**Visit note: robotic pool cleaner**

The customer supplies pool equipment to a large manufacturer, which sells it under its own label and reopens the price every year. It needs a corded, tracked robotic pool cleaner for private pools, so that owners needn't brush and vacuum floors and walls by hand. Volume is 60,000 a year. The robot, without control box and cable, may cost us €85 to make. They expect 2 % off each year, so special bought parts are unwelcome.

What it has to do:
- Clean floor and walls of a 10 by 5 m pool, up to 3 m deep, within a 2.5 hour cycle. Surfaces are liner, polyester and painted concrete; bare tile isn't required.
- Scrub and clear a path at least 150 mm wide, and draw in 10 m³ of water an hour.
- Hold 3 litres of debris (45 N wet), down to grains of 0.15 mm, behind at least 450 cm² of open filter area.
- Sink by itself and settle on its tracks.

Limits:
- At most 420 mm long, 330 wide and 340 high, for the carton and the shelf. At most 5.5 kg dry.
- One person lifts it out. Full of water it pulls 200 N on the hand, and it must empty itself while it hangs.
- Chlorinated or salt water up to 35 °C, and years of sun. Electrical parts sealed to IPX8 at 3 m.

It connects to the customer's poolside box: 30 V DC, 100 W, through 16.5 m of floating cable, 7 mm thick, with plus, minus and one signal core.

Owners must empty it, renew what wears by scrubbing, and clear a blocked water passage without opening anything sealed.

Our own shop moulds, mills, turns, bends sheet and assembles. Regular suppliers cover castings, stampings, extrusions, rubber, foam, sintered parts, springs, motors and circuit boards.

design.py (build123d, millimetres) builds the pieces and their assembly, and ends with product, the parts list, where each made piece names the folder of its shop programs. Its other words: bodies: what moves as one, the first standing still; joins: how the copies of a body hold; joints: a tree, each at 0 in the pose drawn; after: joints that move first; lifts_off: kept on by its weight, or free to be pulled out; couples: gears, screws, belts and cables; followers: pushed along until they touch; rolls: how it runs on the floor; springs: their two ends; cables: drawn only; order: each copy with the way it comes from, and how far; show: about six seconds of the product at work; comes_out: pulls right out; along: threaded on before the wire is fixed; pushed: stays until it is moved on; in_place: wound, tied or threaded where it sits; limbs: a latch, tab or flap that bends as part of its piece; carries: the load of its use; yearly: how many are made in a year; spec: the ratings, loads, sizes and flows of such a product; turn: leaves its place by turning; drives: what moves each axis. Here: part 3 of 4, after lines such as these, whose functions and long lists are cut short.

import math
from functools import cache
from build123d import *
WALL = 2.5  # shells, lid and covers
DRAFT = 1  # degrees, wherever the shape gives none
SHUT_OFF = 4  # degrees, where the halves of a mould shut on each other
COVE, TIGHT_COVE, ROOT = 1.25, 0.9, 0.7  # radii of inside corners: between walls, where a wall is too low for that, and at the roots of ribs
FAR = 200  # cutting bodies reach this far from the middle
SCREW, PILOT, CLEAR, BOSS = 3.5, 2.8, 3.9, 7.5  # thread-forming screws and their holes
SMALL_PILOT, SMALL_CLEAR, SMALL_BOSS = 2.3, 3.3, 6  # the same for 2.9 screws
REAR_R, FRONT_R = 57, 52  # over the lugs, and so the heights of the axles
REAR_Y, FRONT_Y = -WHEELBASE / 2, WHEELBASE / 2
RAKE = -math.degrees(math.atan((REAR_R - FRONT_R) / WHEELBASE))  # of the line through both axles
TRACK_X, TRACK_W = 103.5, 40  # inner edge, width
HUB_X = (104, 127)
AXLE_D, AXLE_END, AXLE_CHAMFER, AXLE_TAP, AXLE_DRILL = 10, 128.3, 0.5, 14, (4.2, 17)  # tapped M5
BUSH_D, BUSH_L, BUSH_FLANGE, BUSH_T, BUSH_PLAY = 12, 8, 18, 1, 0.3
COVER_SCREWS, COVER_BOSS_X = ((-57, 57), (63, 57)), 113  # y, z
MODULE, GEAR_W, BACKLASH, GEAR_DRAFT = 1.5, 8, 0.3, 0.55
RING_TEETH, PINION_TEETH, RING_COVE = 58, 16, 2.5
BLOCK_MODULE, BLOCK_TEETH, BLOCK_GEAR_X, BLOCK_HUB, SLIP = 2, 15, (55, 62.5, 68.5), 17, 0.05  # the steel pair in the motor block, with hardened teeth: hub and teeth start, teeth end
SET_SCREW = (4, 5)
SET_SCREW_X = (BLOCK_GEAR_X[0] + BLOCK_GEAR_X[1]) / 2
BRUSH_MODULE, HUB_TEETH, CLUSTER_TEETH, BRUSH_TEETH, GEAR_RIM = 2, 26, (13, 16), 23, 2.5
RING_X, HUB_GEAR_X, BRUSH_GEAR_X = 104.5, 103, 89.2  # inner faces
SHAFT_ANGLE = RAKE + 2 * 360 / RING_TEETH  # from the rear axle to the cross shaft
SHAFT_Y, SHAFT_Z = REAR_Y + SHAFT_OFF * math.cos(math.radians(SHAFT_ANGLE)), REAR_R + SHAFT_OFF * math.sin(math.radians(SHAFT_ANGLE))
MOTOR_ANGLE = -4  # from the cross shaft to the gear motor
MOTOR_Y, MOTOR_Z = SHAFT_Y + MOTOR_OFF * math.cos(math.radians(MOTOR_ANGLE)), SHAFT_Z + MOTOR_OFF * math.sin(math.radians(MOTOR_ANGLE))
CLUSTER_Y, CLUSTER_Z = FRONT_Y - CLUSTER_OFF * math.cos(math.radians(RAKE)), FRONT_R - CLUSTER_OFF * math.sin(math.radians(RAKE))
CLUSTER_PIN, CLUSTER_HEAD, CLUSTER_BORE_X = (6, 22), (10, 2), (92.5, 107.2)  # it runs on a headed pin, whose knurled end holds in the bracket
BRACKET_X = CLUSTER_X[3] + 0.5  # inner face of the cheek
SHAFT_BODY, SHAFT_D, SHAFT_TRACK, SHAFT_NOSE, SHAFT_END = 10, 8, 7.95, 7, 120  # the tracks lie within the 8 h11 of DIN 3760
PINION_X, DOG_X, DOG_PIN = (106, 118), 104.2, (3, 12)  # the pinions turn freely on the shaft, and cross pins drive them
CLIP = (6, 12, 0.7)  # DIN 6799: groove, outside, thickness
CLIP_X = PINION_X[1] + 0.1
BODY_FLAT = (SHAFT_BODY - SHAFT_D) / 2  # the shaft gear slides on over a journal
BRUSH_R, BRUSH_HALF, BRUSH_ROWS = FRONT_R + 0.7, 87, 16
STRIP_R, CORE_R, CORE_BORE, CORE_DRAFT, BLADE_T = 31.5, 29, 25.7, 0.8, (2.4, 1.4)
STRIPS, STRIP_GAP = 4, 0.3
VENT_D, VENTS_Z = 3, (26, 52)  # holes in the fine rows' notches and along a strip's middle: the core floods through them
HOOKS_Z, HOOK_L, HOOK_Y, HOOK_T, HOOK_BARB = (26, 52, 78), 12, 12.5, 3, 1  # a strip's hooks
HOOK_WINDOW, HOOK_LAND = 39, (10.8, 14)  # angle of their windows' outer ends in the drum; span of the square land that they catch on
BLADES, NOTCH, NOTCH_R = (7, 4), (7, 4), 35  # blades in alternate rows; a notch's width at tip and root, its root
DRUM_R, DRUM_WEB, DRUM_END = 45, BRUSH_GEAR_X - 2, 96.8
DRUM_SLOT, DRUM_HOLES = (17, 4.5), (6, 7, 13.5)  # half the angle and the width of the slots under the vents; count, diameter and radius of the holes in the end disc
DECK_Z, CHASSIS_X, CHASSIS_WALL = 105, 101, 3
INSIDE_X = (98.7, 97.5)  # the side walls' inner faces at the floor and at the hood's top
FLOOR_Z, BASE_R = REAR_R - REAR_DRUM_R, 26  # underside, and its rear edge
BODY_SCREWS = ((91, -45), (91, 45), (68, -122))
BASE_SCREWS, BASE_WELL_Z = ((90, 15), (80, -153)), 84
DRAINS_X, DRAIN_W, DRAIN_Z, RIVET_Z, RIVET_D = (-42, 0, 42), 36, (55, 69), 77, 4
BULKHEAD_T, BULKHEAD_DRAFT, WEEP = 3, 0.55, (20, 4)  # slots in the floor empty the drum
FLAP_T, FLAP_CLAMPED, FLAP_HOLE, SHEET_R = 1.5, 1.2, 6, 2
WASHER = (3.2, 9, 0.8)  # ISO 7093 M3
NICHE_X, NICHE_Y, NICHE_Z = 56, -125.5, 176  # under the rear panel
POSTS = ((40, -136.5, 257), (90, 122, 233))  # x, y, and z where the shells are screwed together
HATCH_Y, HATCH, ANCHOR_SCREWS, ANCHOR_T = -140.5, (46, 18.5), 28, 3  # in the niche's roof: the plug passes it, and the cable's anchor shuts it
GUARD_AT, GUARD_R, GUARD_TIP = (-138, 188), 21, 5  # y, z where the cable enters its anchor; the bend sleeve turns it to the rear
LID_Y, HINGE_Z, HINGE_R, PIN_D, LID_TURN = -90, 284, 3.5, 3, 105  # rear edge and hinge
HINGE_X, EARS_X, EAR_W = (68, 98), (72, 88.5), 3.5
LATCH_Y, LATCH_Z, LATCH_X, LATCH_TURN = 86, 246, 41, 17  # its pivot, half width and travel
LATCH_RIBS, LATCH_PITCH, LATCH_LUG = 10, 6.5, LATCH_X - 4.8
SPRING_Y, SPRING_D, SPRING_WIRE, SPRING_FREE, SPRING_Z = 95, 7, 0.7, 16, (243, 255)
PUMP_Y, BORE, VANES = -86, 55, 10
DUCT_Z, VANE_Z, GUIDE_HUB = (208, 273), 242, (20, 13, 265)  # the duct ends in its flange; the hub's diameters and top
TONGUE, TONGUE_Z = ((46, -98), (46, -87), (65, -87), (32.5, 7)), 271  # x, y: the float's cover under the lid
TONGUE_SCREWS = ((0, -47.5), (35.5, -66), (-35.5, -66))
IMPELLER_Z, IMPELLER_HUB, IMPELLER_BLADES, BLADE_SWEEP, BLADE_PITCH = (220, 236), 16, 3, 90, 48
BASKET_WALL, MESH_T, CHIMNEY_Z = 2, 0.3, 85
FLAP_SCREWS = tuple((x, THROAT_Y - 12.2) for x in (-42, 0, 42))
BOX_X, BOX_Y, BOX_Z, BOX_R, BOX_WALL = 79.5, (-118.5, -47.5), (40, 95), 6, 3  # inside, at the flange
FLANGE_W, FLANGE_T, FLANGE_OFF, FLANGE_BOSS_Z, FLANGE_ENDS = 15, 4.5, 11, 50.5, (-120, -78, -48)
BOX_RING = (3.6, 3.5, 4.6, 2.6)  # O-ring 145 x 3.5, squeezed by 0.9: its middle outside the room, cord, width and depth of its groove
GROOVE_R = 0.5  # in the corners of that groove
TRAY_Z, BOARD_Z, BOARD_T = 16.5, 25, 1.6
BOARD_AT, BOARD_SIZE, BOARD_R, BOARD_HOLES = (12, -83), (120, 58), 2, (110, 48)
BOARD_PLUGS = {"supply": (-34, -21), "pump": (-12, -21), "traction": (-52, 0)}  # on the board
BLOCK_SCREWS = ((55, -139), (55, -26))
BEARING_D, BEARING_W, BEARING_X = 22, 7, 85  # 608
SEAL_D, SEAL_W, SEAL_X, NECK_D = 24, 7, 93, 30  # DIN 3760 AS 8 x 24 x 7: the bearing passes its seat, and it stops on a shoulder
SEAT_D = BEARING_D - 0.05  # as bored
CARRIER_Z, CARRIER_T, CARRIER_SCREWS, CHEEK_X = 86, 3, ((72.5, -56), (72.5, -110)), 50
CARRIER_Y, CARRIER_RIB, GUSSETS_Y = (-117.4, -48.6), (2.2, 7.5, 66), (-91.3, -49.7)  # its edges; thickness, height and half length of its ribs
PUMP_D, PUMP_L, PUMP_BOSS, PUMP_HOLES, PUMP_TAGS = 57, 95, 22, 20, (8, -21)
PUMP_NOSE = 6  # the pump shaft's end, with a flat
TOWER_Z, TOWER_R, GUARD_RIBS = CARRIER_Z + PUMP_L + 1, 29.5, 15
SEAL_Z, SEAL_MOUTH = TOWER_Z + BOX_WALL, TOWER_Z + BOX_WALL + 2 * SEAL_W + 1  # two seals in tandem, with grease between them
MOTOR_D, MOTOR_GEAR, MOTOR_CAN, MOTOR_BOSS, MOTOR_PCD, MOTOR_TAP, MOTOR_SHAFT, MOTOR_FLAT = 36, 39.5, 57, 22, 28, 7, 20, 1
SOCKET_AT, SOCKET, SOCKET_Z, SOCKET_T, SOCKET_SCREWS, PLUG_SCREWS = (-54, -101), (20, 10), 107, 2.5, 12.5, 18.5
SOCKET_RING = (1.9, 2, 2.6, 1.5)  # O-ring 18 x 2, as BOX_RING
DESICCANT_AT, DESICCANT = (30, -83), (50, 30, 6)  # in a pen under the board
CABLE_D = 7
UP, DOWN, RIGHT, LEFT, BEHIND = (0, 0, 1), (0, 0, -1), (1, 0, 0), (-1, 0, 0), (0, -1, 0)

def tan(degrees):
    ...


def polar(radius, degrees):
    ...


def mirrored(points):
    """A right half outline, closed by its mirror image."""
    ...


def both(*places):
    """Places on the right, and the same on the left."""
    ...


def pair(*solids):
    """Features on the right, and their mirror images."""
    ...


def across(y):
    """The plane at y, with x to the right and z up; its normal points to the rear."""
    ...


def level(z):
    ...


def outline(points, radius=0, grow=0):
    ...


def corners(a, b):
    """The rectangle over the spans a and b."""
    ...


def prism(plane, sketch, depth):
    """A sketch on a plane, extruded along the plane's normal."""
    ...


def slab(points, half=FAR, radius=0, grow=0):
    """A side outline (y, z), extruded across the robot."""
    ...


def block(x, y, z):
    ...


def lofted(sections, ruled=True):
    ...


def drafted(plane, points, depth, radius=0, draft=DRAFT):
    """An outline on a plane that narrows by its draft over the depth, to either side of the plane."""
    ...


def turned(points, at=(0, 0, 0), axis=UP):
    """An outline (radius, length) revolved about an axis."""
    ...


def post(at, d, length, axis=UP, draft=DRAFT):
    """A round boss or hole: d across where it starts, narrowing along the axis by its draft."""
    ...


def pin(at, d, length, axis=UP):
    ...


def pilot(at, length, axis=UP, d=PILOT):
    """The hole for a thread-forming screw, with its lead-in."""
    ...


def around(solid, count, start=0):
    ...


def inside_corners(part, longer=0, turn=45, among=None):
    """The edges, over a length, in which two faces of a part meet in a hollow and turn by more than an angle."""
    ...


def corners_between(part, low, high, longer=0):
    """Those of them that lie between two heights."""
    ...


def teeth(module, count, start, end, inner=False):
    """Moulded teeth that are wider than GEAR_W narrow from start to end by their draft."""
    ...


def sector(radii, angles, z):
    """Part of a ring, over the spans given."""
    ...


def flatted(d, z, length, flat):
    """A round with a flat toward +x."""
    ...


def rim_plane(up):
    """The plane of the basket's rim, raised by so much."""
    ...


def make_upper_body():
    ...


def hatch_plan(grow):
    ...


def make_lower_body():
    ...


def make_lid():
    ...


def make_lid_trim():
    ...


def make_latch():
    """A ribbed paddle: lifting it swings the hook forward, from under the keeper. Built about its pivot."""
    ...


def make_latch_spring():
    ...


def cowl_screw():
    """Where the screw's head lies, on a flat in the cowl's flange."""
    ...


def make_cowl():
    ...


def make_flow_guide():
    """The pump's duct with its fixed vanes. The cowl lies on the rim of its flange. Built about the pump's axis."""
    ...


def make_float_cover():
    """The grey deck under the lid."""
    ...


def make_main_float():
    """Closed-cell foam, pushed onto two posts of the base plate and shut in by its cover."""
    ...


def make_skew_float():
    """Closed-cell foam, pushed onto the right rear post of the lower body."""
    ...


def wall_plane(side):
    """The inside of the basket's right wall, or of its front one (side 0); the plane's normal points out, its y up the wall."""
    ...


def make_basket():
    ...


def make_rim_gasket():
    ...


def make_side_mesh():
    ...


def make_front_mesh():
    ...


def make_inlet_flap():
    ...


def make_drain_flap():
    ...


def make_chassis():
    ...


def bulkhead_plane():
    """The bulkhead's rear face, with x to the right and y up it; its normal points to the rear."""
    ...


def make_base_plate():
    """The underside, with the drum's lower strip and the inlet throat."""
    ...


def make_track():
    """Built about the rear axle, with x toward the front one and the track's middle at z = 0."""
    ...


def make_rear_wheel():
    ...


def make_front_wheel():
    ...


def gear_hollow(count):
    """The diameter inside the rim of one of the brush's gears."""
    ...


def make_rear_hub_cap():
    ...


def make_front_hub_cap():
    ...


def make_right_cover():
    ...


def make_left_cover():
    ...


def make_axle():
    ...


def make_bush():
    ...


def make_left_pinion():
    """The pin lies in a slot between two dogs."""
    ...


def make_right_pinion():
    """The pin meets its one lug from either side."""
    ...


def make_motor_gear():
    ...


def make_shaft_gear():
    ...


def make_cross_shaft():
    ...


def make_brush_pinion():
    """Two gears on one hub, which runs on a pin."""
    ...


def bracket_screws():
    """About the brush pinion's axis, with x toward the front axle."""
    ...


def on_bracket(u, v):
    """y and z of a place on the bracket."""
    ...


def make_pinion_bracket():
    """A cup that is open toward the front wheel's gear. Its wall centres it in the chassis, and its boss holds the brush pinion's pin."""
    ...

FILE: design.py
def core_bore(z):
    """The radius inside the brush's core, which widens toward the middle."""
    return CORE_BORE + (BRUSH_HALF - abs(z)) * tan(CORE_DRAFT)


def notches():
    """Along a fine row of blades, and along a coarse one, where they face the middle of every other fine blade."""
    pitch = (2 * BRUSH_HALF + NOTCH[0]) / BLADES[0]
    return [(k - (BLADES[0] - 2) / 2) * pitch for k in range(BLADES[0] - 1)], [-2 * pitch, 0, 2 * pitch]


def drum_window(near, far, long):
    """On the drum's +x side, about z = 0. near, far: the y of its ends, as functions of x."""
    inner, outer = CORE_R - 10, CORE_R + 2
    with BuildPart() as window:
        add(prism(level(-long), outline([(inner, near(inner)), (outer, near(outer)), (outer, far(outer)), (inner, far(inner))]), 2 * long))
        add(drafted(Plane.YZ.offset(inner), corners((-FAR, FAR), (-long / 2, long / 2)), outer - inner, 0, -DRAFT), mode=Mode.INTERSECT)
        fillet([edge for edge in window.edges() if inner + 1 < edge.center().X < outer - 1], 1)
    return window.solid()


def drum_windows():
    """Slots under a strip's vents, and windows for its hooks. Their outer ends are radial."""
    half, wide = DRUM_SLOT
    slot = drum_window(lambda x: -x * tan(half), lambda x: x * tan(half), wide)
    window = drum_window(lambda x: HOOK_Y - (x - hook_land(BRUSH_HALF)) * tan(DRAFT), lambda x: x * tan(HOOK_WINDOW), HOOK_L + 2)
    return [slot.moved(Pos(0, 0, z)) for z in (*notches()[0], *VENTS_Z) if z > 0] + [side.moved(Pos(0, 0, z)) for side in (window, window.mirror(Plane.XZ)) for z in HOOKS_Z]


def hook_land(z):
    """The x of the land inside the drum."""
    return math.sqrt(core_bore(z) ** 2 - HOOK_LAND[1] ** 2)


@cache
def make_brush_drum():
    """Half of the brush's core, with its end disc. It floods through slots and through the disc. These."""
    (_, wide), (holes, hole_d, hole_r) = DRUM_SLOT, DRUM_HOLES
    vents = [z for z in notches()[0] if z > 0]
    with BuildPart() as part:
        add(turned([(CORE_R, 0.3), (CORE_R, DRUM_WEB - 0.2), (DRUM_R, DRUM_WEB + 0.1), (DRUM_R - 0.1, BRUSH_GEAR_X), (8.4, BRUSH_GEAR_X), (8.3, DRUM_END),
                    (BUSH_D / 2 + 0.4, DRUM_END), (BUSH_D / 2, DRUM_END - 0.4), (BUSH_D / 2, DRUM_END - BUSH_L + BUSH_T), (AXLE_D / 2 + 0.5, DRUM_WEB), (core_bore(DRUM_WEB), DRUM_WEB), (core_bore(0), 0.3)]))
        add(teeth(BRUSH_MODULE, BRUSH_TEETH, BRUSH_GEAR_X, BRUSH_GEAR_X + GEAR_W) - post((0, 0, BRUSH_GEAR_X + GEAR_W), gear_hollow(BRUSH_TEETH), GEAR_W, DOWN))
        ends = [(z, hook_land(z), HOOK_LAND[0] - z * tan(0.6), HOOK_LAND[1] + 0.3) for z in (0.3, DRUM_WEB)]
        land = lofted([level(z) * outline([(x, near), (x + 2.6, near), (x + 1, far), (x, far)]) for z, x, near, far in ends])
        add(around(land, STRIPS) + around(land.mirror(Plane.XZ), STRIPS))
        # grooves lead every vent to a slot
        add([turned([(CORE_R + 1, z - wide / 2 - 1.5), (CORE_R - 0.7, z - wide / 2 - 0.5), (CORE_R - 0.7, z + wide / 2 + 0.5), (CORE_R + 1, z + wide / 2 + 1.5)]) for z in vents], mode=Mode.SUBTRACT)
        add([copy for window in drum_windows() for copy in around(window, STRIPS)], mode=Mode.SUBTRACT)
        add(around(pin((hole_r, 0, DRUM_WEB - 1), hole_d, 4), holes), mode=Mode.SUBTRACT)
    return part.part


def blade_row(cuts, foot):
    """A row of notched blades that stands along +x."""
    root, tip = BLADE_T
    with BuildPart() as row:
        add(prism(level(-BRUSH_HALF), outline([(STRIP_R - 1, -root / 2), (BRUSH_R, -tip / 2), (BRUSH_R, tip / 2), (STRIP_R - 1, root / 2)]), 2 * BRUSH_HALF))
        add([prism(across(5), outline([(foot, z - NOTCH[1] / 2), (BRUSH_R + 1, z - NOTCH[0] / 2), (BRUSH_R + 1, z + NOTCH[0] / 2), (foot, z + NOTCH[1] / 2)]), 10) for z in cuts], mode=Mode.SUBTRACT)
    return row.solids()


def strip_hook(z):
    """It passes a window of the drum and catches inside the wall."""
    near, catch = HOOK_Y, hook_land(abs(z) + HOOK_L / 2) - 0.05
    side = [(CORE_R - 1.5, near), (catch, near), (catch, near - HOOK_BARB), (catch - 1, near - HOOK_BARB), (catch - 3.5, near + 0.7), (catch - 3.5, near + HOOK_T - 0.2), (CORE_R - 1.5, near + HOOK_T)]
    return prism(level(z - HOOK_L / 2), outline(side), HOOK_L)


def row_angles():
    """Of one strip: its fine rows and its coarse ones."""
    rows = [(k + 0.5) * 360 / BRUSH_ROWS - 180 / STRIPS for k in range(BRUSH_ROWS // STRIPS)]
    return rows[1::2], rows[::2]


@cache
def make_brush_strip():
    """A quarter of the brush, about +x. The owner pulls it off and presses a new one on."""
    half = 180 / STRIPS - math.degrees(STRIP_GAP / 2 / CORE_R)
    with BuildPart() as part:
        add(sector((CORE_R, STRIP_R), (-half, half), (-BRUSH_HALF, BRUSH_HALF)))
        for angles, cuts, foot in zip(row_angles(), notches(), (STRIP_R - 1.1, NOTCH_R)):
            add([blade.rotate(Axis.Z, angle) for blade in blade_row(cuts, foot) for angle in angles])
        hooks = [strip_hook(side * z) for z in HOOKS_Z for side in (1, -1)]
        add(hooks + [hook.mirror(Plane.XZ) for hook in hooks])
        vents = [(polar(STRIP_R, angle)[1], z) for angle in row_angles()[0] for z in notches()[0]] + [(0, side * z) for z in VENTS_Z for side in (1, -1)]
        add([pin((CORE_R / 2, y, z), VENT_D, CORE_R, RIGHT) for y, z in vents], mode=Mode.SUBTRACT)
    return part.part


# ---------------------------------------------------------------- motor block


def box_plan(grow):
    return corners((-BOX_X - grow, BOX_X + grow), (BOX_Y[0] - grow, BOX_Y[1] + grow))


def flange_screws():
    (_, y0), (x1, _), (_, y1), _ = box_plan(FLANGE_OFF)
    return [(k * (BOX_X - 6) / 2, y) for k in range(-2, 3) for y in (y0, y1)] + both(*[(x1, y) for y in FLANGE_ENDS])


def flange_rib(x, y, z, high, aside=0):
    """A rib from the box's wall out to a screw of the flange."""
    turn = (0 if x > 0 else 180) if abs(x) > BOX_X else (90 if y > PUMP_Y else 270)
    rib = drafted(level(z), corners((0.5 - FLANGE_OFF, 3 * (high < 0)), (aside - 1, aside + 1)), high)
    if high < 0:
        rib &= prism(across(FAR / 2), outline([(3, z), (3, z - 2.5), (1 - FLANGE_OFF, z + high), (-2 * FLANGE_OFF, z + high), (-2 * FLANGE_OFF, z)]), FAR)
    return rib.rotate(Axis.Z, turn).moved(Pos(x, y))


def socket_plan(grow):
    with BuildSketch() as plan:
        SlotOverall(SOCKET[0] + 2 * grow, SOCKET[1] + 2 * grow)
    return plan.sketch


def socket_plane(z):
    return Plane((*SOCKET_AT, z))


def housing_form(grow):
    """The room inside the motor housing, grown by so much."""
    with BuildPart() as form:
        add(drafted(level(BOX_Z[0]), box_plan(grow), BOX_Z[1] - BOX_Z[0] + grow, BOX_R + grow, 0.6))
        add(post((0, PUMP_Y, TOWER_Z + grow), 2 * (TOWER_R + grow), TOWER_Z + grow - BOX_Z[1] + 1, DOWN, -0.55))
    return form.part


def seat(bore, steps, mouth, stock):
    """The outline of seats for bearing and seal, given as diameter and floor, with their lead-ins. The mould leaves stock in them, for boring."""
    points = [(0, steps[0][1] - 7), (bore / 2 - 0.05, steps[0][1] - 7), (bore / 2 + 0.05, steps[0][1])]
    for (d, floor), top in zip(steps, [floor for _, floor in steps[1:]] + [mouth]):
        points += [(d / 2 - 2 * stock, floor), (d / 2 - stock, top - 0.8 * (1 + stock / 0.3)), (d / 2 + 0.3, top)]
    return points + [(0, mouth)]


def neck_bore(stock=0):
    return turned(seat(19, ((SEAT_D, BEARING_X), (SEAL_D, SEAL_X)), CHASSIS_X, stock), (0, SHAFT_Y, SHAFT_Z), RIGHT)


@cache
def make_motor_housing(stock=0):
    top = BOX_Z[1] + BOX_WALL
    with BuildPart() as part:
        add(housing_form(BOX_WALL))
        add(prism(level(BOX_Z[0]), outline(box_plan(FLANGE_W), 9), BOX_WALL))
        add(pair(post((BOX_X, SHAFT_Y, SHAFT_Z), NECK_D + 0.4, CHASSIS_X - BOX_X, RIGHT, 0.55)))
        add(post((0, PUMP_Y, TOWER_Z), NECK_D + 0.6, SEAL_MOUTH - TOWER_Z))
        add(housing_form(0), mode=Mode.SUBTRACT)
        fillet(inside_corners(part.part), COVE)
        # ribs on the necks centre the block between the chassis's walls
        crest, wall = SHAFT_Z + NECK_D / 2, INSIDE_X[0] - 0.95
        add(pair(prism(across(SHAFT_Y + 2), outline([(BOX_X + 1, crest - 1), (wall, crest - 1), (wall - 0.05, crest + 2.5), (wall - 1.5, crest + 5), (BOX_X + 1, crest + 5)]), 4) & drafted(level(crest - 1), corners((0, FAR), (SHAFT_Y - 1.2, SHAFT_Y + 1.2)), 7)))
        # ribs on the tower centre the duct, and keep fingers from the impeller
        lip = BORE / 2 + 2.5
        step = [(lip - 3, TOWER_Z + 1), (TOWER_R + BOX_WALL - 0.2, TOWER_Z + 1), (lip + 1.8, DUCT_Z[0] + 3), (lip + 0.6, DUCT_Z[0] + 3), (lip, DUCT_Z[0] - 1), (lip - 2, DUCT_Z[0] - 1)]
        add([r.moved(Pos(0, PUMP_Y)) for r in around(prism(across(2), outline(step), 4) & drafted(level(TOWER_Z), corners((0, 50), (-1.3, 1.3)), 40), GUARD_RIBS, 90)])
        # seats of bearings and seals
        add(pair(neck_bore(stock)), mode=Mode.SUBTRACT)
        add(turned(seat(PUMP_BOSS - 5.7, ((SEAL_D, SEAL_Z),), SEAL_MOUTH, stock), (0, PUMP_Y, 0)), mode=Mode.SUBTRACT)
        add([post((x, y, BOX_Z[0] + 1), BOSS + 0.3, FLANGE_BOSS_Z - BOX_Z[0] - 1) + flange_rib(x, y, BOX_Z[0] + 1, FLANGE_BOSS_Z - BOX_Z[0] - 1.5) for x, y in flange_screws()])
        add([post((x, y, CARRIER_Z), BOSS, BOX_Z[1] - CARRIER_Z + 1, UP, -DRAFT) for x, y in both(*CARRIER_SCREWS)])
        add([post((x, y, top - 0.5), BOSS - 2, 1.8) for x, y in both(*CARRIER_SCREWS)])  # keep a full wall over the blind holes
        add([pilot((x, y, BOX_Z[0]), 12) for x, y in flange_screws()] + [pilot((x, y, CARRIER_Z), 10.7) for x, y in both(*CARRIER_SCREWS)], mode=Mode.SUBTRACT)
        # oval collar of the socket, with the groove of its O-ring and the bosses of its own screws and the plug's
        middle, _, wide, deep = SOCKET_RING
        add(lofted([socket_plane(z) * socket_plan(grow) for z, grow in ((top - 1, 5), (SOCKET_Z, 4.8))]))
        add(drafted(socket_plane(top - 1), corners((-PLUG_SCREWS, PLUG_SCREWS), (-2.6, 2.6)), SOCKET_Z - top))
        for z, places in ((SOCKET_Z, socket_screws()), (SOCKET_Z + SOCKET_T, plug_screws())):
            add([post((x, y, z), SMALL_BOSS, z - top + 1, DOWN, -DRAFT) for x, y in places])
            add([pilot((x, y, z), 8.5, DOWN, SMALL_PILOT) for x, y in places], mode=Mode.SUBTRACT)
        add(lofted([socket_plane(z) * socket_plan(grow) for z, grow in ((BOX_Z[1] - 1, 2.2), (SOCKET_Z - deep - BOX_WALL, 2))]), mode=Mode.SUBTRACT)
        add([prism(socket_plane(BOX_Z[1]), socket_plan(-0.7), 20), prism(socket_plane(SOCKET_Z - deep), socket_plan(middle + wide / 2) - socket_plan(middle - wide / 2), deep)], mode=Mode.SUBTRACT)
    return part.part


def socket_screws():
    return [(SOCKET_AT[0], SOCKET_AT[1] + side * SOCKET_SCREWS) for side in (1, -1)]


def plug_screws():
    return [(SOCKET_AT[0] + side * PLUG_SCREWS, SOCKET_AT[1]) for side in (1, -1)]


def tray_form(grow):
    return drafted(level(BOX_Z[0]), box_plan(grow - 1), TRAY_Z - grow - BOX_Z[0], BOX_R - 1 + grow)


def board_screws():
    return [(BOARD_AT[0] + a * BOARD_HOLES[0] / 2, BOARD_AT[1] + b * BOARD_HOLES[1] / 2) for a in (1, -1) for b in (1, -1)]


def box_outline(grow):
    return outline(box_plan(grow), BOX_R + grow)


def rib_meets_tray(x, y, aside):
    """Ribs beside the corner screws would miss it."""
    if abs(x) > BOX_X:
        return BOX_Y[0] + 3 < y + math.copysign(1, x) * aside < BOX_Y[1] - 3
    return abs(x - math.copysign(1, y - PUMP_Y) * aside) < BOX_X - 3


@cache
def make_housing_closure():
    low = BOX_Z[0] - FLANGE_T
    with BuildPart() as part:
        add(tray_form(BOX_WALL))
        with BuildSketch(level(low)):
            add(outline(box_plan(FLANGE_W), 9))
            for x, y in both(*BLOCK_SCREWS):
                with Locations((x, y - math.copysign(4, y - PUMP_Y))):
                    SlotOverall(18, 10, rotation=90)
        extrude(amount=FLANGE_T)
        # the O-ring's groove has a full floor, and one or two ribs tie each screw to the tray
        middle, _, wide, deep = BOX_RING
        add(prism(level(BOX_Z[0] - deep - BOX_WALL), box_outline(FLANGE_OFF - 3.6), BOX_WALL))
        add(tray_form(0), mode=Mode.SUBTRACT)
        fillet(corners_between(part.part, 0, low - 0.5), BOX_WALL / 2)
        add(prism(level(BOX_Z[0] - deep), box_outline(middle + wide / 2) - box_outline(middle - wide / 2), deep), mode=Mode.SUBTRACT)
        fillet(inside_corners(part.part), GROOVE_R)
        add([flange_rib(x, y, low + 1, -13, side * 5.5) for x, y in flange_screws() for side in (1, -1) if rib_meets_tray(x, y, side * 5.5)])
        add([pin((x, y, low - 1), CLEAR, 6) for x, y in flange_screws() + both(*BLOCK_SCREWS)], mode=Mode.SUBTRACT)
        add([post((x, y, BOARD_Z), SMALL_BOSS, BOARD_Z - TRAY_Z + 1, DOWN, -DRAFT) for x, y in board_screws()])
        add([pilot((x, y, BOARD_Z), BOARD_Z - TRAY_Z, DOWN, SMALL_PILOT) for x, y in board_screws()], mode=Mode.SUBTRACT)
        pen = [corners(*[(c - s / 2 - out, c + s / 2 + out) for c, s in zip(DESICCANT_AT, DESICCANT)]) for out in (2.1, 0.3)]
        add(drafted(level(TRAY_Z - 1), pen[0], DESICCANT[2] + 1, 3) - drafted(level(TRAY_Z - 1), pen[1], DESICCANT[2] + 1, 1.2, -DRAFT))
    return part.part


def motor_screws():
    return [(MOTOR_Y + polar(MOTOR_PCD / 2, a)[0], MOTOR_Z + polar(MOTOR_PCD / 2, a)[1]) for a in range(45, 360, 90)]


@cache
def make_motor_carrier():
    """The pump motor stands on its ribbed plate. The gear motor hangs on its cheek, between two gussets."""
    low, wide, (thick, high, long), foot = CARRIER_Z - CARRIER_T, CARRIER_SCREWS[0][0], CARRIER_RIB, MOTOR_Z - 15
    with BuildPart() as part:
        add(prism(level(low), outline(corners((-wide - 5, wide + 5), CARRIER_Y), 6), CARRIER_T))
        add([drafted(level(CARRIER_Z - 0.5), corners((-long, long), span), high + 0.5) for span in ((CARRIER_Y[0], CARRIER_Y[0] + thick), (CARRIER_Y[1] - thick, CARRIER_Y[1]))])
        span = (GUSSETS_Y[0] - thick / 2, GUSSETS_Y[1] + thick / 2)
        add(slab([(span[0], low), (span[0] + 0.4, foot), (span[1] - 0.4, foot), (span[1], low)], CARRIER_T / 2).moved(Pos(CHEEK_X + CARRIER_T / 2, 0, 0)))
        gusset = prism(across(0), outline([(CHEEK_X + 1, low), (CHEEK_X + 1, foot), (CHEEK_X - 5, foot), (-10, low - 6), (-long, low - 3), (-long, low)]), FAR)
        add([gusset & drafted(level(low), corners((-FAR, FAR), (y - thick / 2, y + thick / 2)), foot - low, 0, math.degrees(math.atan(0.4 / (low - foot)))) for y in GUSSETS_Y])
        fillet(inside_corners(part.part, 30).filter_by_position(Axis.Y, CARRIER_Y[0] + 1, CARRIER_Y[1] - 1).filter_by_position(Axis.X, -long, CHEEK_X + 1), ROOT)
        add(pin((CHEEK_X, MOTOR_Y, MOTOR_Z), MOTOR_BOSS + 0.1, 5, RIGHT), mode=Mode.SUBTRACT)
        add([pin((CHEEK_X, y, z), 3.3, 5, RIGHT) for y, z in motor_screws()], mode=Mode.SUBTRACT)
        add(pin((0, PUMP_Y, low - 0.5), PUMP_BOSS - 5.9, CARRIER_T + 0.5), mode=Mode.SUBTRACT)
        add([pin((x, PUMP_Y, low), 4.4, CARRIER_T) for x in (PUMP_HOLES, -PUMP_HOLES)], mode=Mode.SUBTRACT)
        add([pin((x, y, low), CLEAR, CARRIER_T) for x, y in both(*CARRIER_SCREWS)], mode=Mode.SUBTRACT)
        for at, size in (((0, PUMP_Y + PUMP_TAGS[1]), (26, 9)), (SOCKET_AT, (22, 14))):  # for the leads
            add(prism(level(low), outline(corners(*[(c - s / 2, c + s / 2) for c, s in zip(at, size)]), 3), CARRIER_T), mode=Mode.SUBTRACT)
    return part.part


def helical_blade(depth, wider=0):
    """One impeller blade, reaching so far below its upper face."""
    sections = []
    for k in range(5):
        angle = BLADE_SWEEP * k / 4
        z = IMPELLER_Z[1] - 1 - BLADE_PITCH * angle / 360
        sections.append(across(0).rotated((0, 0, angle)) * outline(corners((IMPELLER_HUB / 2 - 2 - wider, BORE / 2 - 1 + wider), (z - depth, z))))
    return lofted(sections, ruled=False)


def under_blade(wider=0):
    """The room under a blade. Its high end leans, as the mould shuts along it."""
    low, top = IMPELLER_Z[0] - 1, IMPELLER_Z[1] - 2.2
    wedge = outline([(0.5, top - 1), (0, top), (-(top - low) * tan(SHUT_OFF), low), (0.5, low)])
    return helical_blade(top - low, wider).moved(Pos(0, 0, -1.2)) + prism(Plane.YZ.offset(IMPELLER_HUB / 2 - 1.5), wedge, (BORE - IMPELLER_HUB) / 2 + wider)


@cache
def make_impeller():
    low, high = IMPELLER_Z
    with BuildPart() as part:
        add(post((0, 0, low), IMPELLER_HUB, high - low))
        # under the blades the hub is drafted the other way
        add(around(under_blade() & post((0, 0, low), IMPELLER_HUB + 0.2, high - low, UP, -DRAFT), IMPELLER_BLADES))
        add(around(helical_blade(2.4), IMPELLER_BLADES))
        add(turned([(0, high), (5.6, high), (5.4, high - 4), (0, high - 4)]), mode=Mode.SUBTRACT)
        add(flatted(PUMP_NOSE + 0.05, low, high - low, 0.5), mode=Mode.SUBTRACT)
        add(turned([(4.9, low), (6.3, low), (6.1, high - 7), (5.1, high - 7)]), mode=Mode.SUBTRACT)
    return part.part


def make_control_board():
    with BuildPart() as part:
        with BuildSketch():
            RectangleRounded(*BOARD_SIZE, BOARD_R)
            with GridLocations(*BOARD_HOLES, 2, 2):
                Circle(1.6, mode=Mode.SUBTRACT)
        extrude(amount=BOARD_T)
    return part.part


# ---------------------------------------------------------------- bought parts


def make_pump_motor():
    """Its rear face lies on z = 0."""
    with BuildPart() as part:
        Cylinder(PUMP_D / 2, PUMP_L, align=(Align.CENTER, Align.CENTER, Align.MIN))
        fillet(part.edges().filter_by(GeomType.CIRCLE), 2)
        add([pin((0, 0, -CARRIER_T), PUMP_BOSS - 6, CARRIER_T), pin((0, 0, PUMP_L), PUMP_BOSS - 6, 3.5)])
        add([block((x - 2.4, x + 2.4), (PUMP_TAGS[1] - 0.4, PUMP_TAGS[1] + 0.4), (-7, 0)) for x in (PUMP_TAGS[0], -PUMP_TAGS[0])])
        add([pin((x, 0, 0), 4, 9) for x in (PUMP_HOLES, -PUMP_HOLES)] + [pin((0, 0, 5), SHAFT_D + 0.2, PUMP_L)], mode=Mode.SUBTRACT)
    return part.part


def make_pump_shaft():
    shoulder, end = IMPELLER_Z[0] - CARRIER_Z, IMPELLER_Z[1] - 4.2 - CARRIER_Z
    with BuildPart() as part:
        add(turned([(0, 5.2), (SHAFT_D / 2, 5.2), (SHAFT_D / 2, shoulder - 2), (SHAFT_D / 2 - 0.6, shoulder), (0, shoulder)]))  # the seals' lips ride up the cone
        add(flatted(PUMP_NOSE, shoulder, end - shoulder, 0.5))
        add(pin((0, 0, end), 3, 9, DOWN), mode=Mode.SUBTRACT)
    return part.part


def make_gearbox():
    """Its face lies on z = 0."""
    with BuildPart() as part:
        with Locations((0, 0, -MOTOR_GEAR / 2)):
            Cylinder(MOTOR_D / 2, MOTOR_GEAR)
        chamfer(part.edges(), 0.4)
        with BuildSketch(level(-MOTOR_TAP - 1), level(2 - MOTOR_GEAR)):
            Circle(MOTOR_D / 2)
            Circle(MOTOR_D / 2 - 0.4, mode=Mode.SUBTRACT)
        extrude(amount=0.5, mode=Mode.SUBTRACT)  # joints of front cover, ring gear and motor flange
        add(pin((0, 0, 0), MOTOR_BOSS, 2.5))
        with PolarLocations(MOTOR_PCD / 2, 4, 45):
            Cylinder(1.5, 2 * MOTOR_TAP, mode=Mode.SUBTRACT)
        Cylinder(SHAFT_D / 2 + 0.1, 2 * MOTOR_TAP, mode=Mode.SUBTRACT)
    return part.part


def make_traction_motor():
    """It sits behind the gearbox."""
    d, end = MOTOR_D - 0.2, -MOTOR_GEAR - MOTOR_CAN
    with BuildPart() as part:
        with Locations((0, 0, end + MOTOR_CAN / 2)):
            Cylinder(d / 2, MOTOR_CAN)
        fillet(part.edges().group_by(Axis.Z)[0], d * 0.03)
        with Locations((0, 0, end + MOTOR_CAN * 0.45)):
            Cylinder(d / 2 + 0.08, MOTOR_CAN * 0.6)  # flux ring
        with Locations((0, 0, end - 1)):
            Cylinder(d * 0.16, 2)  # rear bearing
        with Locations((d * 0.33, 0, end - 2.5), (-d * 0.33, 0, end - 2.5)):
            Box(0.5, d * 0.09, 7)  # terminals
    return part.part


def make_gearbox_shaft():
    with BuildPart() as part:
        add(pin((0, 0, -MOTOR_TAP), SHAFT_D, MOTOR_TAP + MOTOR_SHAFT))
        chamfer(part.edges().group_by(Axis.Z)[-1], 0.4)
        add(block((SHAFT_D / 2 - MOTOR_FLAT, 10), (-10, 10), (5, MOTOR_SHAFT)), mode=Mode.SUBTRACT)
    return part.part


def ring(bore, outside, width):
    with BuildPart() as part:
        with BuildSketch():
            Circle(outside / 2)
            Circle(bore / 2, mode=Mode.SUBTRACT)
        extrude(amount=width)
    return part.part


def make_bearing_outer():
    return ring(12.7, BEARING_D, BEARING_W)


def make_bearing_inner():
    return ring(SHAFT_D, 12.5, BEARING_W)


def make_shaft_seal():
    """Drawn as it is free, with its rubber case over size and its lips under. The sprung lip faces the water, at +z."""
    r, h, w = SHAFT_D / 2 - 0.3, (SEAL_D - SHAFT_D) / 2 + 0.4, SEAL_W
    case = [(0.93, 0), (1, 0.1), (1, 0.9), (0.93, 1), (0.76, 1), (0.72, 0.95), (0.72, 0.28)]
    lips = [(0.3, 0.28), (0.25, 0.42), (0.3, 0.56), (0.4, 0.62), (0.4, 0.72), (0.36, 0.88), (0.3, 0.95), (0.23, 0.95), (0, 0.72), (0.18, 0.3), (0.01, 0.1), (0.02, 0.02), (0.22, 0.05), (0.26, 0)]
    with BuildPart() as part:
        add(turned([(r + a * h, b * w) for a, b in case + lips]))
    return part.part


def o_ring(groove, cord):
    """An O-ring as it lies along a groove's middle line, with its underside on z = 0."""
    path = groove.face().outer_wire().moved(Pos(0, 0, cord / 2))
    with BuildPart() as part:
        with BuildSketch(Plane(path @ 0, z_dir=path % 0)):
            Circle(cord / 2)
        sweep(path=path)
    return part.part


def make_box_ring():
    return o_ring(box_outline(BOX_RING[0]), BOX_RING[1])


def make_socket_ring():
    return o_ring(socket_plan(SOCKET_RING[0]), SOCKET_RING[1])

def make_socket():
    """Three contacts potted in an oval insert; its flange, with two lugs, lies on z = 0."""
    with BuildPart() as part:
        with BuildSketch():
            add(socket_plan(4.8))
            SlotOverall(2 * SOCKET_SCREWS + 7, 8, rotation=90)
        extrude(amount=SOCKET_T)
        add(prism(level(-13), socket_plan(-0.8), 13))
        add([prism(level(-6), socket_plan(-2), 9), *[pin((0, y, 0), SMALL_CLEAR, 3) for y in (SOCKET_SCREWS, -SOCKET_SCREWS)]], mode=Mode.SUBTRACT)
        add([pin((x, 0, -17), 1.6, 15) for x in (-5, 0, 5)])
    return part.part


def make_plug():
    """Oval shell with two lugs, moulded onto the cable; its lugs lie on z = 0."""
    with BuildPart() as part:
        with BuildSketch():
            SlotOverall(2 * PLUG_SCREWS + 8, 9)
        extrude(amount=2.5)
        add(prism(level(0), socket_plan(3.4), 14))
        add(prism(level(-8), socket_plan(-2.1), 8))
        add(turned([(0, 14), (6.5, 14), (5, 28), (0, 28)]))
        add([pin((x, 0, -8), 1.7, 5) for x in (-5, 0, 5)] + [pin((x, 0, 0), SMALL_CLEAR, 3) for x in (PLUG_SCREWS, -PLUG_SCREWS)] + [pin((0, 0, 10), CABLE_D, 18)], mode=Mode.SUBTRACT)
    return part.part


def guard_line(*angles):
    """Place and heading of the cable so far round the bend in its anchor, and at the sleeve's tip."""
    y, z = GUARD_AT
    line = [((0, y - GUARD_R + polar(GUARD_R, a)[0], z - polar(GUARD_R, a)[1]), (0, *polar(1, -90 - a))) for a in angles]
    return line + [((0, y - GUARD_R - GUARD_TIP, z - GUARD_R), (0, -1, 0))]


def make_cable_anchor():
    """Moulded onto the cable and its strength member: a flange, a spigot that fills the hatch, and a tapered bend sleeve."""
    sleeve, way = guard_line(30, 60, 90), [at for at, _ in guard_line(0, 45, 90)]
    with BuildPart() as part:
        with BuildSketch(level(NICHE_Z - ANCHOR_T)):
            with Locations((0, HATCH_Y)):
                RectangleRounded(2 * ANCHOR_SCREWS + 10, HATCH[1] + 4.5, 5)
            with Locations(*both((ANCHOR_SCREWS, HATCH_Y))):
                Circle(CLEAR / 2, mode=Mode.SUBTRACT)
        extrude(amount=ANCHOR_T)
        add(prism(level(NICHE_Z), hatch_plan(-0.1), GUARD_AT[1] - NICHE_Z))
        add(Solid.make_loft([Wire.make_circle(d / 2, Plane(at, x_dir=RIGHT, z_dir=heading)) for (at, heading), d in zip(sleeve, (12.5, 11.5, 10, 9.2))]))
        with BuildLine() as bore:
            ThreePointArc(*way[:3])
            Line(*way[2:])
        with BuildSketch(Plane(way[0])):
            Circle(CABLE_D / 2 + 0.1)
        sweep(path=bore.wire(), mode=Mode.SUBTRACT)
    return part.part


def make_push_rivet():
    """Its head lies on z = 0, and its barb springs out behind flap and bulkhead."""
    grip = FLAP_T + BULKHEAD_T - 2 * (RIVET_Z - FLOOR_Z - 2) * tan(BULKHEAD_DRAFT) + 0.1
    with BuildPart() as part:
        add(turned([(0, 1.5), (3, 1.3), (4.5, 0.5), (4.5, 0), (RIVET_D / 2, 0), (RIVET_D / 2, -grip), (RIVET_D / 2 + 0.45, -grip), (RIVET_D / 2 - 0.6, -grip - 3.5), (0, -grip - 3.5)]))
        add(block((-0.6, 0.6), (-5, 5), (-10, -0.5)), mode=Mode.SUBTRACT)
    return part.part


def knurl(d, proud, span):
    """The ridges of a straight knurl on a pin."""
    with BuildPart() as ridges:
        with BuildSketch(level(span[0])):
            with PolarLocations(d / 2 + proud - 0.3, 4 * d):
                RegularPolygon(0.3, 4)
        extrude(amount=span[1] - span[0])
    return ridges.solids()


def make_pinion_pin():
    """Its head's underside lies on z = 0. Its knurl passes the pinion's bore."""
    (d, length), (head, high) = CLUSTER_PIN, CLUSTER_HEAD
    with BuildPart() as part:
        add(turned([(0, -high), (head / 2 - 0.5, -high), (head / 2, 0.5 - high), (head / 2, 0), (d / 2, 0), (d / 2, length - 1), (d / 2 - 0.6, length), (0, length)]))
        add(knurl(d, 0.07, (length - 6, length - 1.5)))
    return part.part


def make_cross_pin():
    d, length = DOG_PIN
    with BuildPart() as part:
        Cylinder(d / 2, length, align=(Align.CENTER, Align.CENTER, Align.MIN))
        chamfer(part.edges().filter_by(GeomType.CIRCLE), 0.3)
    return part.part


def make_set_screw():
    d, length = SET_SCREW
    with BuildPart() as part:
        add(turned([(0, -length), (d / 2 - 0.45, -length), (d / 2, 0.5 - length), (d / 2, 0), (0, 0)]))
        with BuildSketch():
            RegularPolygon(d / 4, 6, major_radius=False)
        extrude(amount=-2, mode=Mode.SUBTRACT)
    return part.part


def make_clip():
    groove, outside, thick = CLIP
    with BuildPart() as part:
        with BuildSketch():
            Circle(outside / 2)
            Circle(groove / 2, mode=Mode.SUBTRACT)
            add(outline(mirrored([(0.42 * groove, 0), (0.42 * groove, groove / 3), (0.6 * groove, outside)])), mode=Mode.SUBTRACT)
        extrude(amount=thick)
    return part.part


def make_desiccant():
    with BuildPart() as part:
        Box(*DESICCANT, align=(Align.CENTER, Align.CENTER, Align.MIN))
        fillet(part.edges(), 2.5)
    return part.part


def knurled_pin(length, span):
    """Its straight knurl stands 0.1 proud over the span given."""
    with BuildPart() as part:
        Cylinder(PIN_D / 2, length, align=(Align.CENTER, Align.CENTER, Align.MIN))
        chamfer(part.edges().filter_by(GeomType.CIRCLE), 0.3)
        add(knurl(PIN_D, 0.1, span))
    return part.part


def screw(d, length, head, high, pointed):
    """A pan head screw with a cross recess."""
    tip = (0.1 * d, 0.8 * d) if pointed else (0.39 * d, 0.12 * d)
    with BuildPart() as part:
        add(turned([(0, -length), (tip[0], -length), (d / 2, tip[1] - length), (d / 2, 0), (head / 2, 0), (head / 2, 0.5 * high), (0.33 * head, high), (0, high)]))
        with BuildSketch(level(high)):
            Rectangle(0.5 * head, 0.12 * head)
            Rectangle(0.12 * head, 0.5 * head)
        extrude(amount=-0.5 * high, mode=Mode.SUBTRACT)
    return part.part


# ---------------------------------------------------------------- assembly


def on_axis(y, z, side=1, turn=0, x=0):
    """For a piece whose z runs outward along the robot's x; its own x points "turn" degrees up from forward."""
    return Plane((side * x, y, z), x_dir=(0, *polar(1, turn)), z_dir=(side, 0, 0)).location


def radial(turn):
    """The direction so many degrees up from forward."""
    return (0, *polar(1, turn))


def facing(at, way):
    return Plane(at, z_dir=way).location


SIDES = (1, -1)
AXLES = ((REAR_Y, REAR_R), (FRONT_Y, FRONT_R))
FLANGE_Z = BOX_Z[0] - FLANGE_T
SHAFT_TURN = SHAFT_ANGLE - 90  # a pinion's tooth lies in the ring gear, and the set screws point down
MOTOR_TURN = 2 * MOTOR_ANGLE - SHAFT_TURN + 180 + 180 / BLOCK_TEETH  # puts the motor's gear in mesh
STRIP_TURNS = [RAKE + k * 360 / STRIPS for k in range(STRIPS)]
FLATS = ((MOTOR_Y, MOTOR_Z, MOTOR_TURN, SHAFT_D / 2 - MOTOR_FLAT), (SHAFT_Y, SHAFT_Z, SHAFT_TURN, SHAFT_BODY / 2 - BODY_FLAT))
DOG_SINK = (SHAFT_NOSE / 2, DOG_PIN[1] / 2)  # the right cross pin stands out on one side, the left on both

if __name__ == "__main__":
    track, rear_wheel, front_wheel, drum = make_track(), make_rear_wheel(), make_front_wheel(), make_brush_drum()
    rear_cap, front_cap, axle, strip, bush = make_rear_hub_cap(), make_front_hub_cap(), make_axle(), make_brush_strip(), make_bush()
    rivet, cross_pin, clip, set_screw = make_push_rivet(), make_cross_pin(), make_clip(), make_set_screw()
    side_mesh, seal, outer_ring, inner_ring = make_side_mesh(), make_shaft_seal(), make_bearing_outer(), make_bearing_inner()
    body_screw, small_screw = screw(SCREW, 13, 6.6, 2.9, True), screw(2.9, 9.5, 5.5, 2.4, True)
    m3, m4, m5 = screw(3, 8, 5.6, 2.4, False), screw(4, 10, 8, 3.1, False), screw(5, 12, 9.5, 3.7, False)
    washer, small_washer, hinge_pin, latch_pin = ring(5.3, 15, 1), ring(*WASHER), knurled_pin(24, (17.5, 20.5)), knurled_pin(10, (0.5, 4))
    assembly = Compound(children=[
        Location() * make_chassis(),  # Chassis-1
        Location() * make_base_plate(),  # Base plate-1
        bulkhead_plane().location * make_drain_flap(),  # Drain flap-1
        *[bulkhead_plane().location * Location((x, RIVET_Z, FLAP_T)) * rivet for x in DRAINS_X],  # Push rivet
        Location() * make_lower_body(),  # Lower body-1
        Location() * make_upper_body(),  # Upper body-1
        Location() * make_cowl(),  # Cowl-1
        Location((0, PUMP_Y, 0)) * make_flow_guide(),  # Flow guide-1
        Location() * make_float_cover(),  # Float cover-1
        Location() * make_main_float(),  # Main float-1
        Location() * make_skew_float(),  # Skew float-1
        Location() * make_lid(),  # Lid-1
        Location() * make_lid_trim(),  # Lid trim-1
        Location((0, LATCH_Y, LATCH_Z)) * make_latch(),  # Latch-1
        Location((0, SPRING_Y, SPRING_Z[0])) * make_latch_spring(),  # Latch spring-1
        *[on_axis(LID_Y, HINGE_Z, side, x=EARS_X[0] - 0.5) * hinge_pin for side in SIDES],  # Hinge pin
        *[on_axis(LATCH_Y, LATCH_Z, side, x=LATCH_LUG) * latch_pin for side in SIDES],  # Latch pin
        Location() * make_basket(),  # Basket-1
        rim_plane(0).location * make_rim_gasket(),  # Rim gasket-1
        wall_plane(1).offset(-MESH_T).location * side_mesh,  # Side mesh-1
        Plane((-wall_plane(1).origin.X, 0, 0), x_dir=(0, 1, 0), z_dir=(wall_plane(1).z_dir.X, 0, -wall_plane(1).z_dir.Z)).location * side_mesh,  # Side mesh-2
        wall_plane(0).offset(-MESH_T).location * make_front_mesh(),  # Front mesh-1
        Location((0, 0, CHIMNEY_Z)) * make_inlet_flap(),  # Inlet flap-1
        *[on_axis(REAR_Y, REAR_R, side, RAKE, TRACK_X + TRACK_W / 2) * track for side in SIDES],  # Track
        *[on_axis(REAR_Y, REAR_R, side, RAKE) * rear_wheel for side in SIDES],  # Rear wheel
        *[on_axis(FRONT_Y, FRONT_R, side, RAKE) * front_wheel for side in SIDES],  # Front wheel
        *[on_axis(REAR_Y, REAR_R, side) * rear_cap for side in SIDES],  # Rear hub cap
        *[on_axis(FRONT_Y, FRONT_R, side) * front_cap for side in SIDES],  # Front hub cap
        *[on_axis(y, z) * axle for y, z in AXLES],  # Axle
        *[facing((side * x, y, z), (side * way, 0, 0)) * bush for y, z in AXLES for side in SIDES for x, way in zip(HUB_X, (-1, 1))],  # Bush
        *[on_axis(FRONT_Y, FRONT_R, side, x=DRUM_END) * bush for side in SIDES],  # Bush
        *[on_axis(y, z, side, x=AXLE_END) * washer for y, z in AXLES for side in SIDES],  # Axle washer
        *[on_axis(y, z, side, x=AXLE_END + 1) * m5 for y, z in AXLES for side in SIDES],  # Axle screw
        Location() * make_right_cover(),  # Right cover-1
        Location() * make_left_cover(),  # Left cover-1
        *[on_axis(FRONT_Y, FRONT_R, side, RAKE) * drum for side in SIDES],  # Brush drum
        *[on_axis(FRONT_Y, FRONT_R, 1, turn) * strip for turn in STRIP_TURNS],  # Brush strip
        on_axis(CLUSTER_Y, CLUSTER_Z, 1, RAKE + 180) * make_brush_pinion(),  # Brush pinion-1
        on_axis(CLUSTER_Y, CLUSTER_Z, 1, RAKE) * make_pinion_bracket(),  # Pinion bracket-1
        on_axis(CLUSTER_Y, CLUSTER_Z, x=CLUSTER_BORE_X[0] - 0.2) * make_pinion_pin(),  # Pinion pin-1
        Location() * make_motor_housing(),  # Motor housing-1
        Location() * make_housing_closure(),  # Housing closure-1
        Location((0, 0, BOX_Z[0] - BOX_RING[3])) * make_box_ring(),  # Housing O-ring-1
        Location() * make_motor_carrier(),  # Motor carrier-1
        Location((*BOARD_AT, BOARD_Z)) * make_control_board(),  # Control board-1
        Location((*DESICCANT_AT, TRAY_Z)) * make_desiccant(),  # Desiccant-1
        Location((0, PUMP_Y, CARRIER_Z)) * make_pump_motor(),  # Pump motor-1
        Location((0, PUMP_Y, CARRIER_Z)) * make_pump_shaft(),  # Pump shaft-1
        Location((0, PUMP_Y, 0)) * make_impeller(),  # Impeller-1
        Location((0, PUMP_Y, IMPELLER_Z[1] - 4)) * small_washer,  # Impeller washer-1
        Location((0, PUMP_Y, IMPELLER_Z[1] - 3.2)) * m3,  # M3 screw-1
        on_axis(MOTOR_Y, MOTOR_Z, x=CHEEK_X) * make_gearbox(),  # Gearbox-1
        on_axis(MOTOR_Y, MOTOR_Z, x=CHEEK_X) * make_traction_motor(),  # Traction motor-1
        on_axis(MOTOR_Y, MOTOR_Z, 1, MOTOR_TURN, CHEEK_X) * make_gearbox_shaft(),  # Gearbox shaft-1
        on_axis(MOTOR_Y, MOTOR_Z, 1, MOTOR_TURN) * make_motor_gear(),  # Motor gear-1
        on_axis(SHAFT_Y, SHAFT_Z, 1, SHAFT_TURN) * make_shaft_gear(),  # Shaft gear-1
        *[facing(Vector(SET_SCREW_X, y, z) + Vector(radial(turn)) * (flat + SET_SCREW[1]), radial(turn)) * set_screw for y, z, turn, flat in FLATS],  # Set screw
        on_axis(SHAFT_Y, SHAFT_Z, 1, SHAFT_TURN) * make_cross_shaft(),  # Cross shaft-1
        on_axis(SHAFT_Y, SHAFT_Z, 1, SHAFT_TURN) * make_right_pinion(),  # Right pinion-1
        on_axis(SHAFT_Y, SHAFT_Z, -1, SHAFT_TURN) * make_left_pinion(),  # Left pinion-1
        *[facing(Vector(side * DOG_X, SHAFT_Y, SHAFT_Z) - Vector(radial(SHAFT_TURN)) * sink, radial(SHAFT_TURN)) * cross_pin for side, sink in zip(SIDES, DOG_SINK)],  # Cross pin
        *[on_axis(SHAFT_Y, SHAFT_Z, side, x=CLIP_X + 0.025) * clip for side in SIDES],  # Clip
        *[on_axis(SHAFT_Y, SHAFT_Z, side, x=BEARING_X) * outer_ring for side in SIDES],  # Bearing outer ring
        *[on_axis(SHAFT_Y, SHAFT_Z, side, x=BEARING_X) * inner_ring for side in SIDES],  # Bearing inner ring
        *[on_axis(SHAFT_Y, SHAFT_Z, side, x=SEAL_X) * seal for side in SIDES],  # Shaft seal
        *[Location((0, PUMP_Y, SEAL_Z + k * SEAL_W)) * seal for k in (0, 1)],  # Shaft seal
        Location((*SOCKET_AT, SOCKET_Z - SOCKET_RING[3])) * make_socket_ring(),  # Socket O-ring-1
        Location((*SOCKET_AT, SOCKET_Z)) * make_socket(),  # Socket-1
        Location((*SOCKET_AT, SOCKET_Z + SOCKET_T)) * make_plug(),  # Plug-1
        Location() * make_cable_anchor(),  # Cable anchor-1
        *[on_axis(y, z, x=CHEEK_X + CARRIER_T) * m3 for y, z in motor_screws()],  # M3 screw
        *[facing((x, PUMP_Y, CARRIER_Z - CARRIER_T), DOWN) * m4 for x in (PUMP_HOLES, -PUMP_HOLES)],  # M4 screw
        *[Location((x, y, SOCKET_Z + SOCKET_T + 2.5)) * small_screw for x, y in plug_screws()],  # Small screw
        *[facing((x, y, TONGUE_Z - WALL), DOWN) * small_screw for x, y in TONGUE_SCREWS],  # Small screw
        *[Location((x, y, BOARD_Z + BOARD_T)) * small_screw for x, y in board_screws()],  # Small screw
        *[Location((x, y, CHIMNEY_Z + FLAP_CLAMPED + WASHER[2])) * small_screw for x, y in FLAP_SCREWS],  # Small screw
        *[Location((x, y, SOCKET_Z + SOCKET_T)) * small_screw for x, y in socket_screws()],  # Small screw
        Location(cowl_screw()) * small_screw,  # Small screw-15
        *[Location((x, y, CHIMNEY_Z + FLAP_CLAMPED)) * small_washer for x, y in FLAP_SCREWS],  # Flap washer
        *[facing((x, y, CARRIER_Z - CARRIER_T), DOWN) * body_screw for x, y in both(*CARRIER_SCREWS)],  # Screw
        *[facing((x, y, FLANGE_Z), DOWN) * body_screw for x, y in flange_screws()],  # Screw
        *[Location((x, y, BOX_Z[0])) * body_screw for x, y in both(*BLOCK_SCREWS)],  # Screw
        *[facing((x, y, z - WALL), DOWN) * body_screw for x, y, z in both(*POSTS)],  # Screw
        *[facing((x, y, DECK_Z - CHASSIS_WALL), DOWN) * body_screw for x, y in both(*BODY_SCREWS)],  # Screw
        *[facing((x, y, BASE_WELL_Z - WALL), DOWN) * body_screw for x, y in both(*BASE_SCREWS)],  # Screw
        *[on_axis(y, z, side, x=COVER_BOSS_X + 2) * body_screw for side in SIDES for y, z in COVER_SCREWS],  # Screw
        *[on_axis(*on_bracket(*at), x=BRACKET_X + WALL) * body_screw for at in bracket_screws()],  # Screw
        *[facing((x, y, NICHE_Z - ANCHOR_T), DOWN) * body_screw for x, y in both((ANCHOR_SCREWS, HATCH_Y))],  # Screw
    ])


def copies(piece, first, last):
    return [f"{piece}-{k}" for k in range(first, last + 1)]


def made(folder, material, finish, **more):
    return {"folder": folder, "material": material, "finish": finish, **more}


def bought(name, material, finish, grams=None, **more):
    return {"bought": name, "material": material, "finish": finish, **({"grams": grams} if grams else {}), **more}


def tapped(d, pitch, start, end):
    return {"male": False, "d": d, "pitch": pitch, "from": start, "to": end}


def set_screw_thread(flat):
    return tapped(SET_SCREW[0], 0.7, (BLOCK_HUB / 2, 0, SET_SCREW_X), (flat, 0, SET_SCREW_X))


def hinge(name, at, axis=LEFT, on="frame", **more):
    return {"name": name, "type": "hinge", "on": on, "moves": name, "at": at, "axis": axis, **more}


def put(names, way, travel):
    return {"put": [names] if isinstance(names, str) else names, "from": way, "travel": travel}


def each_side(piece, travel, first=1, step=1):
    """The right copy goes on from the right, the next from the left."""
    return [put(f"{piece}-{first}", RIGHT, travel), put(f"{piece}-{first + step}", LEFT, travel)]


def wheel_steps(name, wheel, cap, bush, side):
    inward = (-side[0], 0, 0)
    return [{"group": name, "steps": [{"put": [wheel]}, put(f"Bush-{bush}", inward, 20), put(f"Bush-{bush + 1}", side, 35), put(cap, side, 25)]}, put("@" + name, side, 50)]


def lead(d, finish, *points):
    return {"d": d, "finish": finish, "through": [["frame", at, way] for at, way in points]}


def board_plug(name, off):
    x, y = BOARD_PLUGS[name]
    return (BOARD_AT[0] + x + off, BOARD_AT[1] + y, BOARD_Z + BOARD_T)


BLUE, BLACK, STAINLESS = "#0a5cb4 plastic", "#1c1c1e plastic", "stainless steel 316"
PUMP = "brushed DC pump motor 57 mm, 24 V, 2800 rpm, 0.15 N m, 2.5 A, with thermal cut-out"
GEAR_MOTOR = "planetary gear motor 36 mm, 24 V, 110 rpm, 1.5 N m"
CONNECTOR = "sealed oval DC power connector, 3 poles, IP68, 30 V, 10 A"
SMALL_WASHER = "large washer ISO7093 M3, 9 x 0.8, A4"
MOTOR_END = CHEEK_X - MOTOR_GEAR - MOTOR_CAN - 6
LOOP_Y, LOOP_Z = SHAFT_Y - 13, 46  # the leads' loops lie behind and under the cross shaft
WHEEL_RATIO = RING_TEETH / PINION_TEETH
HANG = 66  # degrees nose up, from the handle

product = {
    "name": "Tracked robotic pool cleaner",
    "yearly": 60000,
    "pieces": {
        "Chassis": made("chassis", "ASA", BLACK),
        "Base plate": made("base_plate", "ASA", "#2c2c2e plastic"),
        "Drain flap": made("drain_flap", "rubber EPDM", "black rubber"),
        "Lower body": made("lower_body", "ASA", BLUE),
        "Upper body": made("upper_body", "ASA", BLUE),
        "Cowl": made("cowl", "ASA", BLUE),
        "Flow guide": made("flow_guide", "PP-GF30", "#96938e plastic"),
        "Float cover": made("float_cover", "PP-GF30", "#96938e plastic"),
        "Main float": made("main_float", "foam", "light grey plastic"),
        "Skew float": made("skew_float", "foam", "light grey plastic"),
        "Lid": made("lid", "PC", "clear"),
        "Lid trim": made("lid_trim", "ASA", BLUE),
        "Latch": made("latch", "acetal (POM)", "#222226 plastic"),
        "Latch spring": made("latch_spring", STAINLESS, "steel"),
        "Basket": made("basket", "ABS", "#3c4048 plastic"),
        "Rim gasket": made("rim_gasket", "foam", "dark grey rubber"),  # closed-cell EPDM
        "Side mesh": made("side_mesh", "fabric", "#555b66 plastic"),  # polyester, 100 micron
        "Front mesh": made("front_mesh", "fabric", "#555b66 plastic"),
        "Inlet flap": made("inlet_flap", "rubber EPDM", "black rubber"),
        "Track": made("track", "TPU", "#222224 rubber"),
        "Rear wheel": made("rear_wheel", "acetal (POM)", BLACK),
        "Front wheel": made("front_wheel", "acetal (POM)", BLACK),
        "Rear hub cap": made("rear_hub_cap", "PP", BLACK),
        "Front hub cap": made("front_hub_cap", "PP", BLACK),
        "Axle": made("axle", STAINLESS, "steel", threads=[tapped(5, 0.8, (0, 0, way * AXLE_END), (0, 0, way * (AXLE_END - AXLE_TAP))) for way in SIDES]),
        "Bush": made("bush", "acetal (POM)", "white plastic"),
        "Right cover": made("right_cover", "ASA", "#c4c5c7 plastic"),
        "Left cover": made("left_cover", "ASA", "#c4c5c7 plastic"),
        "Brush drum": made("brush_drum", "acetal (POM)", BLACK),
        "Brush strip": made("brush_strip", "TPE", "#9c9c9e rubber"),
        "Brush pinion": made("brush_pinion", "acetal (POM)", "white plastic"),
        "Pinion bracket": made("pinion_bracket", "PP-GF30", BLACK),
        "Motor housing": made("motor_housing", "PP-GF30", BLACK),
        "Housing closure": made("housing_closure", "PP-GF30", BLACK),
        "Motor carrier": made("motor_carrier", "PA6-GF30", "dark grey plastic"),
        "Control board": made("control_board", "FR4", "green"),
        "Impeller": made("impeller", "PP-GF30", "#d8cfa8 plastic"),
        "Motor gear": made("motor_gear", "sintered steel", "grey steel", threads=[set_screw_thread(SHAFT_D / 2 - MOTOR_FLAT)]),
        "Shaft gear": made("shaft_gear", "sintered steel", "grey steel", threads=[set_screw_thread(SHAFT_BODY / 2 - BODY_FLAT)]),
        "Cross shaft": made("cross_shaft", STAINLESS, "steel"),
        "Right pinion": made("right_pinion", "acetal (POM)", "white plastic"),
        "Left pinion": made("left_pinion", "acetal (POM)", "white plastic"),
        "Pump motor": bought(PUMP, "zinc steel", "zinc steel", 980, threads=[tapped(4, 0.7, (x, 0, 0), (x, 0, 9)) for x in (PUMP_HOLES, -PUMP_HOLES)]),
        "Pump shaft": bought(PUMP, STAINLESS, "steel", 54, threads=[tapped(3, 0.5, (0, 0, IMPELLER_Z[1] - 4.2 - CARRIER_Z), (0, 0, IMPELLER_Z[1] - 13.2 - CARRIER_Z))]),
        "Traction motor": bought(GEAR_MOTOR, "zinc steel", "grey zinc steel", 215),
        "Gearbox": bought(GEAR_MOTOR, "steel and zinc", "steel", 181.7, threads=[tapped(3, 0.5, (*polar(MOTOR_PCD / 2, a), 0), (*polar(MOTOR_PCD / 2, a), -MOTOR_TAP)) for a in range(45, 360, 90)]),
        "Gearbox shaft": bought(GEAR_MOTOR, "steel C45", "steel", 11),
        "Bearing outer ring": {"bought": "BEARING 608"},
        "Bearing inner ring": {"bought": "BEARING 608"},
        "Shaft seal": bought("rotary shaft seal 8 x 24 x 7, type AS with dirt lip, nbr, stainless spring, greased", "rubber", "black rubber", 5.6),
        "Housing O-ring": bought("O-ring 145 x 3.5, EPDM 70", "rubber EPDM", "black rubber", 5.2),
        "Socket O-ring": bought("O-ring 18 x 2, EPDM 70", "rubber EPDM", "black rubber", 0.23),
        "Socket": bought(CONNECTOR + ", flanged socket", "pa66", "black plastic", 6),
        "Plug": bought(CONNECTOR + ", plug", "pa66", "black plastic", 14),
        "Cable anchor": bought("strain relief with flange and bend sleeve, moulded onto 7 mm floating cable, 500 N", "TPU", BLUE, 16),
        "Push rivet": bought("nylon push rivet 4 mm, head 9", "pa66", "black plastic", 0.15),
        "Desiccant": bought("silica gel packet 5 g", "paper", "#b99a6b plastic", 5),
        "Hinge pin": bought("knurled pin 3 x 24, A4", STAINLESS, "steel", 1.3),
        "Latch pin": bought("knurled pin 3 x 10, A4", STAINLESS, "steel", 0.55),
